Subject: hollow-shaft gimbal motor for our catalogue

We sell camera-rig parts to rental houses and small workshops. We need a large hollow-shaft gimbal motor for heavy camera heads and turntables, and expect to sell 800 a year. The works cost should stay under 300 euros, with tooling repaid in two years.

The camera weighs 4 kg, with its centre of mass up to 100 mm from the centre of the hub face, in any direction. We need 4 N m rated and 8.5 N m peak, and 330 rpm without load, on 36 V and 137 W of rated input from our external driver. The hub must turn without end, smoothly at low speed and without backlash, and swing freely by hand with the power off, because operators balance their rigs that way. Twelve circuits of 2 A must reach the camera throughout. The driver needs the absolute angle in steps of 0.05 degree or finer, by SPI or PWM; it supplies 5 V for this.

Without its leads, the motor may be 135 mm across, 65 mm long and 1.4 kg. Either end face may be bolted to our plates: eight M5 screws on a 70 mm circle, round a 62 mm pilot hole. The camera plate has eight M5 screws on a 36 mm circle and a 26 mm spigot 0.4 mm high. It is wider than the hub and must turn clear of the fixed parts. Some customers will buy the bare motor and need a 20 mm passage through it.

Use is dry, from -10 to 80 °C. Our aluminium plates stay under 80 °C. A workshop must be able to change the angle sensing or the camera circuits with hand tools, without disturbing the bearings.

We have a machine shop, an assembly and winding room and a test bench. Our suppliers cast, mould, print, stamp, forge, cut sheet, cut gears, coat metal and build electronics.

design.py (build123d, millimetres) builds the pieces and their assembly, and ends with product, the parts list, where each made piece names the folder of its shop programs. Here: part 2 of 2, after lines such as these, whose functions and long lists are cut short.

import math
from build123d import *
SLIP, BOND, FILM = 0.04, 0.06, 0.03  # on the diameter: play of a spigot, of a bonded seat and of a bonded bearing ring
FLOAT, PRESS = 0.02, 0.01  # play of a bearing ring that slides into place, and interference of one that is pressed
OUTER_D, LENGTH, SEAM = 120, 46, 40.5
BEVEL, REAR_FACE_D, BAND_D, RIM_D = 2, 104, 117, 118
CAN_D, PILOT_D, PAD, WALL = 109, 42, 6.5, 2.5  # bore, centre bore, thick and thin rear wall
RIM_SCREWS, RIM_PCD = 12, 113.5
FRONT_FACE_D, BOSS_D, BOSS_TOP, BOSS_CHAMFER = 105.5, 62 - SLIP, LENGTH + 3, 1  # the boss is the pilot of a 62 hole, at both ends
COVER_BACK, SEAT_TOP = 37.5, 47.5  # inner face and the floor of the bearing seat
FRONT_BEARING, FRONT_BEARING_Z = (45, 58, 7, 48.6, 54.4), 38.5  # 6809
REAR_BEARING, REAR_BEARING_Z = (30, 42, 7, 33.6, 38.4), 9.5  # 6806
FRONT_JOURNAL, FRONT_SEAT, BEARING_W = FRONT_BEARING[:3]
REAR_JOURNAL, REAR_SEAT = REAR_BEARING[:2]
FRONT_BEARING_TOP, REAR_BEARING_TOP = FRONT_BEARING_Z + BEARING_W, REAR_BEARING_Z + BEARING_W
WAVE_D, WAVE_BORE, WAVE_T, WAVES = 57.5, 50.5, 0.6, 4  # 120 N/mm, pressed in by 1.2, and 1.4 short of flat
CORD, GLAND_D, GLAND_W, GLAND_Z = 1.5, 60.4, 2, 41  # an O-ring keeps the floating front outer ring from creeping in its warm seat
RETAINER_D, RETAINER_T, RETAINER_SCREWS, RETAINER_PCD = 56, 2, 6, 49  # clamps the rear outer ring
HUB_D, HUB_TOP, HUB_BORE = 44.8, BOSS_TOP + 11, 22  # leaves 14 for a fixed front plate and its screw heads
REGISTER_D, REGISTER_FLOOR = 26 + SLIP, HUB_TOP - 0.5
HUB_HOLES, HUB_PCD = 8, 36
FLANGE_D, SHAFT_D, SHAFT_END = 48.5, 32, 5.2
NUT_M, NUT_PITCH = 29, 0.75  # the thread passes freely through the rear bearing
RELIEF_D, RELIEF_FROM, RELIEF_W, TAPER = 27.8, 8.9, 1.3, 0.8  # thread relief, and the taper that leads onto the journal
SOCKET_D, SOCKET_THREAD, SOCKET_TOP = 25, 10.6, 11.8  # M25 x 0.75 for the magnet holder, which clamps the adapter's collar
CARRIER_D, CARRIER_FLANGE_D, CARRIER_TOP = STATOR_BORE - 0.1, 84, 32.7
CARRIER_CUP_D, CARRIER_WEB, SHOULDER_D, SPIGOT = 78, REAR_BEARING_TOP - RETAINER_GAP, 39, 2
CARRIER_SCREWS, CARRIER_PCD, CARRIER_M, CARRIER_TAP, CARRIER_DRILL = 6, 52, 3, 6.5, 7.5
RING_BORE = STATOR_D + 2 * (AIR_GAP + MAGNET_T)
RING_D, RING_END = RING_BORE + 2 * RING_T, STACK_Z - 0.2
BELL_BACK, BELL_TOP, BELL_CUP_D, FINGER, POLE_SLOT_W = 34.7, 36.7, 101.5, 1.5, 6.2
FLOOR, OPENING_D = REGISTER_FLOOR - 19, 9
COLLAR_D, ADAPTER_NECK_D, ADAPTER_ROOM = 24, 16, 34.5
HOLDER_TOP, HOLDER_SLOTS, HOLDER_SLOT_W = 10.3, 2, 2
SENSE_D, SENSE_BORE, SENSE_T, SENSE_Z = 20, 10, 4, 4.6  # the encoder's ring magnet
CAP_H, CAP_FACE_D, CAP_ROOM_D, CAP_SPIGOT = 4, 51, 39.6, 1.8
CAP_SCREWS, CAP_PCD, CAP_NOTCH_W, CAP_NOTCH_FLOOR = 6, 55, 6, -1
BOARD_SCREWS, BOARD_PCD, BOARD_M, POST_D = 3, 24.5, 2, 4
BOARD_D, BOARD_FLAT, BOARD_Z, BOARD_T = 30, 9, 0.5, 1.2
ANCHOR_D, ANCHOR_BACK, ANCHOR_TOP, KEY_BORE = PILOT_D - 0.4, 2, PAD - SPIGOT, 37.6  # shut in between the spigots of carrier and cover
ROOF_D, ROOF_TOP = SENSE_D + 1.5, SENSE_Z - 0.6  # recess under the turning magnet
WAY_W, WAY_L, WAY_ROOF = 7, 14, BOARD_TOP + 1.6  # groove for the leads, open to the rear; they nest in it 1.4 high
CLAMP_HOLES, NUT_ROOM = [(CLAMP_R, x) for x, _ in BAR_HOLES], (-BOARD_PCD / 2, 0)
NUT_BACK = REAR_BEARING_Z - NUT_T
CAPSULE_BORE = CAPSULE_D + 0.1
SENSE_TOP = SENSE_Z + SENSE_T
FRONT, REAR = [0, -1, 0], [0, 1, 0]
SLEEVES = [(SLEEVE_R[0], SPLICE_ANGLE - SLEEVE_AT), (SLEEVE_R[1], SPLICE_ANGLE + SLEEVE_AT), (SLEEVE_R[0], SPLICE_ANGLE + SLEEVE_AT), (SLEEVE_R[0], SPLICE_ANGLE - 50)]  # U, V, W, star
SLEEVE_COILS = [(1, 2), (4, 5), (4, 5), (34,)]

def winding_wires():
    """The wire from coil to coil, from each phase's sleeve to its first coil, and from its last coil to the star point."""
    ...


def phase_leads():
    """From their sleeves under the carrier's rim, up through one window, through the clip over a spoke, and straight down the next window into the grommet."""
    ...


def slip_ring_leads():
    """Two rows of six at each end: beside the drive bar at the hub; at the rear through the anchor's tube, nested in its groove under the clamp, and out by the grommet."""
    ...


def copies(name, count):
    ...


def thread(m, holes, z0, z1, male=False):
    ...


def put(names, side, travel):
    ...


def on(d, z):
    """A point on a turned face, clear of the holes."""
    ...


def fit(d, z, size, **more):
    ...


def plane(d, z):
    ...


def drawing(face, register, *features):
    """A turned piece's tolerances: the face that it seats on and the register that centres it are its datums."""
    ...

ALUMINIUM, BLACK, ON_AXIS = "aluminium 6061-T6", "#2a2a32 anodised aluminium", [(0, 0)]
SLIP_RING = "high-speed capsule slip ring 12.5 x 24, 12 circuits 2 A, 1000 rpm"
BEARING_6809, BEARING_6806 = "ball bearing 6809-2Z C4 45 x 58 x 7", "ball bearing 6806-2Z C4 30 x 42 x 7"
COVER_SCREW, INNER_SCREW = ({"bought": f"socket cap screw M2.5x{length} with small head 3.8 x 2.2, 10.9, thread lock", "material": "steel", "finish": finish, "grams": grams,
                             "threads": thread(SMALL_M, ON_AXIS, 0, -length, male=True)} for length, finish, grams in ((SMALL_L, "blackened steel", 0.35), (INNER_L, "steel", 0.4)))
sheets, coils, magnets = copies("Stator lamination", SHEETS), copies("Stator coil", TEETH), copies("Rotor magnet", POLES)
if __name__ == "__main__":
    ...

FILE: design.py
    cover_screws, inserts = copies("Cover screw", RIM_SCREWS + CAP_SCREWS), copies("Anchor insert", len(CLAMP_HOLES))
    product = {
        "name": "120 mm hollow-shaft direct-drive gimbal motor with encoder and slip ring",
        "yearly": 800,
        "pieces": {
            "Housing": {"folder": "housing", "material": ALUMINIUM, "finish": BLACK},
            "Front cover": {"folder": "front_cover", "material": ALUMINIUM, "finish": BLACK},
            "Rear cover": {"folder": "rear_cover", "material": ALUMINIUM, "finish": BLACK},
            "Stator carrier": {"folder": "stator_carrier", "material": ALUMINIUM, "finish": BLACK},
            "Stator lamination": {"folder": "stator_lamination", "material": "electrical steel M270-35A", "finish": "steel"},
            "Hub shaft": {"folder": "hub_shaft", "material": ALUMINIUM, "finish": "aluminium",
                          "threads": thread(NUT_M, ON_AXIS, SHAFT_END, RELIEF_FROM, male=True) + thread(SOCKET_D, ON_AXIS, SHAFT_END, SOCKET_THREAD)},
            "Rotor bell": {"folder": "rotor_bell", "material": ALUMINIUM, "finish": BLACK},
            "Rotor ring": {"folder": "rotor_ring", "material": "mild steel S235", "finish": "zinc steel"},
            "Ring nut": {"folder": "ring_nut", "material": "stainless steel 303", "finish": "stainless steel", "threads": thread(NUT_M, ON_AXIS, NUT_BACK, REAR_BEARING_Z)},
            "Slip ring adapter": {"folder": "slip_ring_adapter", "material": ALUMINIUM, "finish": "aluminium"},
            "Magnet holder": {"folder": "magnet_holder", "material": ALUMINIUM, "finish": "aluminium", "threads": thread(SOCKET_D, ON_AXIS, SHAFT_END, HOLDER_TOP, male=True)},
            "Slip ring anchor": {"folder": "slip_ring_anchor", "material": "PA6-GF30", "finish": "black plastic"},
            "Drive bar": {"folder": "drive_bar", "material": "stainless steel 304", "finish": "stainless steel"},
            "Lead clamp": {"folder": "drive_bar", "material": "stainless steel 304", "finish": "stainless steel"},  # the same blank as the drive bar
            "Clamp cushion": {"folder": "clamp_cushion", "material": "rubber EPDM", "finish": "black rubber"},
            "Bearing retainer": {"folder": "bearing_retainer", "material": "aluminium 5052-H32", "finish": "aluminium"},
            "Encoder board": {"folder": "encoder_board", "material": "FR4", "finish": "green plastic"},
            "Slot insulation": {"bought": "epoxy insulating resin, fused on 0.2 thick", "material": "epoxy", "finish": "#2f8f5b plastic", "grams": 6},
            "Stator coil": {"bought": "enamelled copper winding wire 0.475, class 180, 20 turns", "material": "copper", "finish": "copper", "grams": 2},
            "Solder sleeve": {"bought": "solder splice in adhesive-lined heat-shrink tube, cut to 10", "finish": "black plastic", "grams": 0.2},
            "Rotor magnet": {"bought": "neodymium arc magnet N48H 25 x 6 x 1.6, nickel plated", "material": "neodymium", "finish": "nickel", "grams": 1.8},
            "Encoder magnet": {"bought": "neodymium ring magnet N45H 20 x 10 x 4, diametral", "material": "neodymium", "finish": "nickel", "grams": 7.1},
            "Slip ring body": {"bought": SLIP_RING, "finish": "black plastic", "grams": 6},
            "Slip ring spindle": {"bought": SLIP_RING, "finish": "black plastic", "grams": 2},
            "Front bearing outer ring": {"bought": BEARING_6809, "material": "bearing steel 100Cr6", "finish": "steel", "grams": 27},
            "Front bearing inner ring": {"bought": BEARING_6809, "material": "bearing steel 100Cr6", "finish": "steel", "grams": 13},
            "Rear bearing outer ring": {"bought": BEARING_6806, "material": "bearing steel 100Cr6", "finish": "steel", "grams": 16},
            "Rear bearing inner ring": {"bought": BEARING_6806, "material": "bearing steel 100Cr6", "finish": "steel", "grams": 9},
            "Wave washer": {"bought": "wave washer 50.5 x 57.5 x 0.6, 4 waves, free height 3.2, 140 N at 2.0", "material": "spring steel", "finish": "blackened steel", "flexible": True, "grams": 2.8},
            "Bearing O-ring": {"bought": "ORING 58x1.5", "material": "rubber FKM", "finish": "black rubber"},
            "Phase lead clip": {"bought": "P-clip 4 mm, stainless with silicone cushion, 5 wide", "material": "stainless steel 304", "finish": "stainless steel", "grams": 0.5},
            "Grommet": {"bought": "rubber grommet 5 x 6.5 x 1.5", "material": "rubber", "finish": "black rubber", "grams": 0.2},
            "Anchor insert": {"bought": "INSERT M2x2.5", "finish": "brass"},
            "Cover screw": COVER_SCREW,
            "Bell screw": INNER_SCREW,  # tightened to 0.6 N m, the eight grip 26 N m by friction
            "Retainer screw": INNER_SCREW,  # tightened evenly to 0.15 N m, the six press the ring on its shoulder with about 1 kN
            "Clamp screw": {"bought": "ISO7045 M2x3, thread lock", "finish": "stainless steel"},
            "Bar screw": {"bought": "ISO4762 M2x4, thread lock", "finish": "blackened steel"},
            "Carrier screw": {"bought": "ISO10642 M3x12, thread lock", "finish": "blackened steel"},
            "Board screw": {"bought": "ISO10642 M2x8, thread lock", "finish": "stainless steel"},
            "Board nut": {"bought": "ISO4032 M2", "finish": "stainless steel"},
        },
        "bodies": {
            "housing": ["Housing-1"],
            "rotor": ["Hub shaft-1", "Rotor bell-1", "Rotor ring-1", *magnets, *copies("Bell screw", HUB_HOLES), "Front bearing inner ring-1", "Rear bearing inner ring-1", "Ring nut-1",
                      "Slip ring adapter-1", "Slip ring body-1", "Magnet holder-1", "Encoder magnet-1", "Drive bar-1", *copies("Bar screw", 2)],
        },
        "joins": [
            *[[a, b, "glue"] for a, b in zip(sheets, sheets[1:])],  # bonding varnish
            *[[sheet, "Stator carrier-1", "glue"] for sheet in sheets],
            ["Slot insulation-1", sheets[0], "glue"],
            ["Slot insulation-1", sheets[-1], "glue"],
            *[[name, "Slot insulation-1", "glue"] for name in coils],  # impregnating varnish
            # The sleeves are bedded in epoxy on the coil ends; a pull on a lead ends at the clip on the carrier
            *[[f"Solder sleeve-{k + 1}", f"Stator coil-{number}", "glue"] for k, numbers in enumerate(SLEEVE_COILS) for number in numbers],
            ["Rear bearing outer ring-1", "Stator carrier-1", "press"],
            ["Clamp cushion-1", "Lead clamp-1", "glue"],
            *[[name, "Slip ring anchor-1", "press"] for name in inserts],  # knurled, and pressed in hot
            ["Grommet-1", "Housing-1", "snap"],
            ["Grommet-2", "Rear cover-1", "snap"],
            ["Front bearing inner ring-1", "Hub shaft-1", "glue"],  # retaining compound, cured at 40 C; the ring nut clamps the rear inner ring
            ["Rotor ring-1", "Rotor bell-1", "glue"],
            *[[name, "Rotor ring-1", "glue"] for name in magnets],
            ["Encoder magnet-1", "Magnet holder-1", "glue"],
        ],
        "joints": [{"name": "pan", "type": "hinge", "on": "housing", "moves": "rotor", "at": [0, -FRONT_BEARING_Z, OUTER_D / 2], "axis": FRONT}],
        "drives": [{"joint": "pan", "by": ["Stator coil-1", "Rotor ring-1"], "rated": 4, "peak": 8.5, "speed": 1980, "brake": False}],
        "tools": [{"on": "Hub shaft-1", "at": [0, -HUB_TOP, OUTER_D / 2], "payload_kg": 4}],
        # Motor rail: 36 V from an external field-oriented driver, 3.8 A rms rated and 10 A amplitude at peak torque, by three 18 AWG leads to the solder sleeves.
        # The driver has the fuse, the current limit and the stop circuit; there is no brake.
        # Encoder rail: 5 V, 15 mA from that driver, by its own keyed plug in the rear window: SPI on J1 or J2, PWM on J3 or J4, both at 3.3 V.
        # Payload circuits: 12 x 2 A, by 28 AWG leads from the rear grommet under the lead clamp to the slip ring's spindle, and from its body out of the hub.
        "cables": [*phase_leads(), *winding_wires(), *slip_ring_leads()],
        "order": [
            {"group": "stator", "steps": [
                {"put": sheets[:1]},
                *[put(sheet, FRONT, 5) for sheet in sheets[1:]],
                {"put": ["Slot insulation-1"], "in_place": "poured"},  # a powder, fused on the bare stack at 200 C
                {"put": coils, "in_place": "wound"},
                *[put(name, REAR, 10) for name in copies("Solder sleeve", len(SLEEVES))],
                put("Stator carrier-1", REAR, 35),
                put(["Rear bearing outer ring-1", "Rear bearing inner ring-1"], FRONT, 30),
                put("Bearing retainer-1", FRONT, 25),
                put("Phase lead clip-1", FRONT, 20),  # round the leads, which are laid through their two windows
                put(copies("Retainer screw", RETAINER_SCREWS), FRONT, 25)]},
            {"group": "rotor", "steps": [
                {"put": ["Hub shaft-1"]},
                put(["Front bearing inner ring-1", "Front bearing outer ring-1"], FRONT, 25),
                put("Rotor bell-1", REAR, 40),
                put(copies("Bell screw", HUB_HOLES), REAR, 45),
                put("Rotor ring-1", REAR, 35),
                put(magnets, REAR, 35)]},
            {"group": "front", "steps": [{"put": ["Front cover-1"]}, put("Wave washer-1", REAR, 12), put("Bearing O-ring-1", REAR, 8)]},  # the O-ring keeps the washer in
            {"group": "slip ring", "steps": [
                {"put": ["Slip ring adapter-1"]},
                put(["Slip ring body-1", "Slip ring spindle-1"], REAR, 40),
                put("Drive bar-1", FRONT, 5),
                put(copies("Bar screw", 2), FRONT, 8)]},
            {"group": "magnet", "steps": [{"put": ["Magnet holder-1"]}, put("Encoder magnet-1", REAR, 8)]},
            {"group": "anchor", "steps": [{"put": ["Slip ring anchor-1"]}, put(inserts, REAR, 5)]},
            {"group": "clamp", "steps": [{"put": ["Lead clamp-1"]}, put("Clamp cushion-1", FRONT, 3)]},
            {"group": "encoder", "steps": [
                {"put": ["Rear cover-1"]},
                put("Grommet-2", REAR, 8),
                put("Encoder board-1", FRONT, 10),
                put(copies("Board screw", BOARD_SCREWS), REAR, 12),
                put(copies("Board nut", BOARD_SCREWS), FRONT, 5)]},
            {"put": ["Housing-1"]},
            put("Grommet-1", REAR, 8),
            put("@stator", FRONT, 45),  # the phase leads go straight through the grommet; the foot is bedded in a film of heat-sink paste, which isn't drawn
            put(copies("Carrier screw", CARRIER_SCREWS), REAR, 15),
            put("@rotor", FRONT, 45),  # its empty bore slides down a mandrel, centred in the housing's centre bore, which holds it against the magnets' pull until the cover is on
            put("@front", FRONT, 25),
            put(cover_screws[:RIM_SCREWS], FRONT, 15),
            put("Ring nut-1", REAR, 12),
            put("@slip ring", REAR, 50),
            put("@magnet", REAR, 12),
            put("@anchor", REAR, 12),  # down the straight leads; its prongs turn the lugs into a slot, and the leads are then folded into the open groove
            put("@clamp", REAR, 6),
            put(copies("Clamp screw", len(CLAMP_HOLES)), REAR, 8),
            put("@encoder", REAR, 15),  # the cover slides on and off along the leads, which pass straight through its grommet
            put(cover_screws[RIM_SCREWS:], REAR, 12),
        ],
        "show": [{"move": {"pan": -90}, "seconds": 1.2}, {"move": {"pan": -75}, "seconds": 0.5}, {"move": {"pan": -90}, "seconds": 0.5},
                 {"move": {"pan": -220}, "seconds": 1.6}, {"move": {"pan": 0}, "seconds": 2.2}],
        # The journals come near f6 and g6, the rear seat near M6 and the floating front seat is G6, of the bearings' sizes (ISO 286).
        # The spigots hold the bearings in line within 0.1 and the air gap within 0.2; the levels hold the wave washer's room within 0.4.
        "tolerances": {
            "Housing": drawing(on(PILOT_D + 3, PAD), fit(PILOT_D, PAD / 2, "JS7"), fit(CAN_D, SEAM - 1, "JS7", position=0.02), plane(RIM_PCD, SEAM), plane(PILOT_D + 3, 0)),
            "Front cover": drawing(on(RIM_PCD, SEAM), fit(CAN_D - SLIP, SEAM - 1, "js6"), fit(FRONT_SEAT + FLOAT, GLAND_Z - 1, "JS6", position=0.02, ra=0.8),
                                   fit(GLAND_D, GLAND_Z + GLAND_W / 2, "H9"), fit(BOSS_D, LENGTH + 1, "js7", position=0.05), plane(WAVE_BORE, SEAT_TOP)),
            "Stator carrier": drawing(on(PILOT_D + 3, PAD), fit(PILOT_D - SLIP, PAD - SPIGOT / 2, "js6"), fit(REAR_SEAT - PRESS, CARRIER_WEB - 3, "JS6", position=0.03, ra=0.8),
                                      fit(CARRIER_D, CARRIER_WEB, "js8", position=0.05), plane(SHOULDER_D + 1.5, REAR_BEARING_Z), plane(PILOT_D + 3, CARRIER_WEB),
                                      plane(SHOULDER_D + 1.5, ANCHOR_TOP)),
            "Hub shaft": drawing(on(SHAFT_D - 1, REAR_BEARING_TOP), fit(REAR_JOURNAL - FLOAT, REAR_BEARING_TOP - 3, "js6", ra=0.8),
                                 fit(FRONT_JOURNAL - FILM, FRONT_BEARING_Z + 3, "js6", position=0.025, ra=0.8), fit(SHAFT_D - SLIP, BELL_TOP - 1, "js7", position=0.02),
                                 fit(HUB_BORE, BELL_TOP, "H8", position=0.05), fit(REGISTER_D, REGISTER_FLOOR + 0.15, "JS7", position=0.05), plane(FLANGE_D - 2, FRONT_BEARING_Z), plane(FLANGE_D - 2, BELL_TOP), plane(COLLAR_D - 1, SOCKET_TOP)),
            "Rotor bell": drawing(on(FLANGE_D - 2, BELL_TOP), fit(SHAFT_D, BELL_TOP - 1, "JS7"), fit(RING_BORE - BOND, BELL_BACK - 1, "js7", position=0.03), plane(RING_D - 1.5, BELL_BACK)),
            "Rotor ring": drawing(on(RING_D - 1.5, BELL_BACK), fit(RING_BORE, BELL_BACK - 1, "H8"), fit(RING_D, BELL_BACK - 1, "js9", position=0.05)),
            "Slip ring adapter": drawing(on(COLLAR_D - 1, SOCKET_TOP), fit(HUB_BORE - SLIP, FLOOR - 3, "js8"), fit(CAPSULE_BORE, HOLDER_TOP + 3, "H9", position=0.1),
                                         plane(ADAPTER_NECK_D, HOLDER_TOP)),
            "Magnet holder": drawing(on(ADAPTER_NECK_D, HOLDER_TOP), fit(SENSE_D + BOND, SENSE_TOP - 1, "H8"), plane(ADAPTER_NECK_D, SENSE_TOP)),
            "Rear cover": drawing(on(PILOT_D + 3, 0), fit(PILOT_D - SLIP, CAP_SPIGOT / 2, "js7"), fit(BOSS_D, (BEVEL - CAP_H) / 2, "js7", position=0.05), plane(CAP_ROOM_D + 1, CAP_SPIGOT),
                                  {"at": [POST_D / 2 - 0.4, BOARD_PCD / 2, BOARD_Z], "place": 0.05}),
            "Slip ring anchor": drawing(on(ANCHOR_D - 1.5, ANCHOR_TOP), fit(ANCHOR_D, ANCHOR_TOP - 1, "js10"), plane(SENSE_D - 4, ROOF_TOP), plane(SENSE_D - 4, WAY_ROOF),
                                        plane(ANCHOR_D - 1.5, ANCHOR_BACK)),
        },
        "stands": False,
        "mounted": ["Housing-1"],
        "part_of": "camera gimbal",
        "spec": {"grams": 1260, "size": [OUTER_D, HUB_TOP + CAP_H, OUTER_D], "volts": 36, "watts": 137, "rpm": 330, "celsius": [-10, 80],
                 "mates": [["Hub shaft-1", "PCD 36"], ["Housing-1", "PCD 70"], ["Front cover-1", "PCD 70"]]},
    }
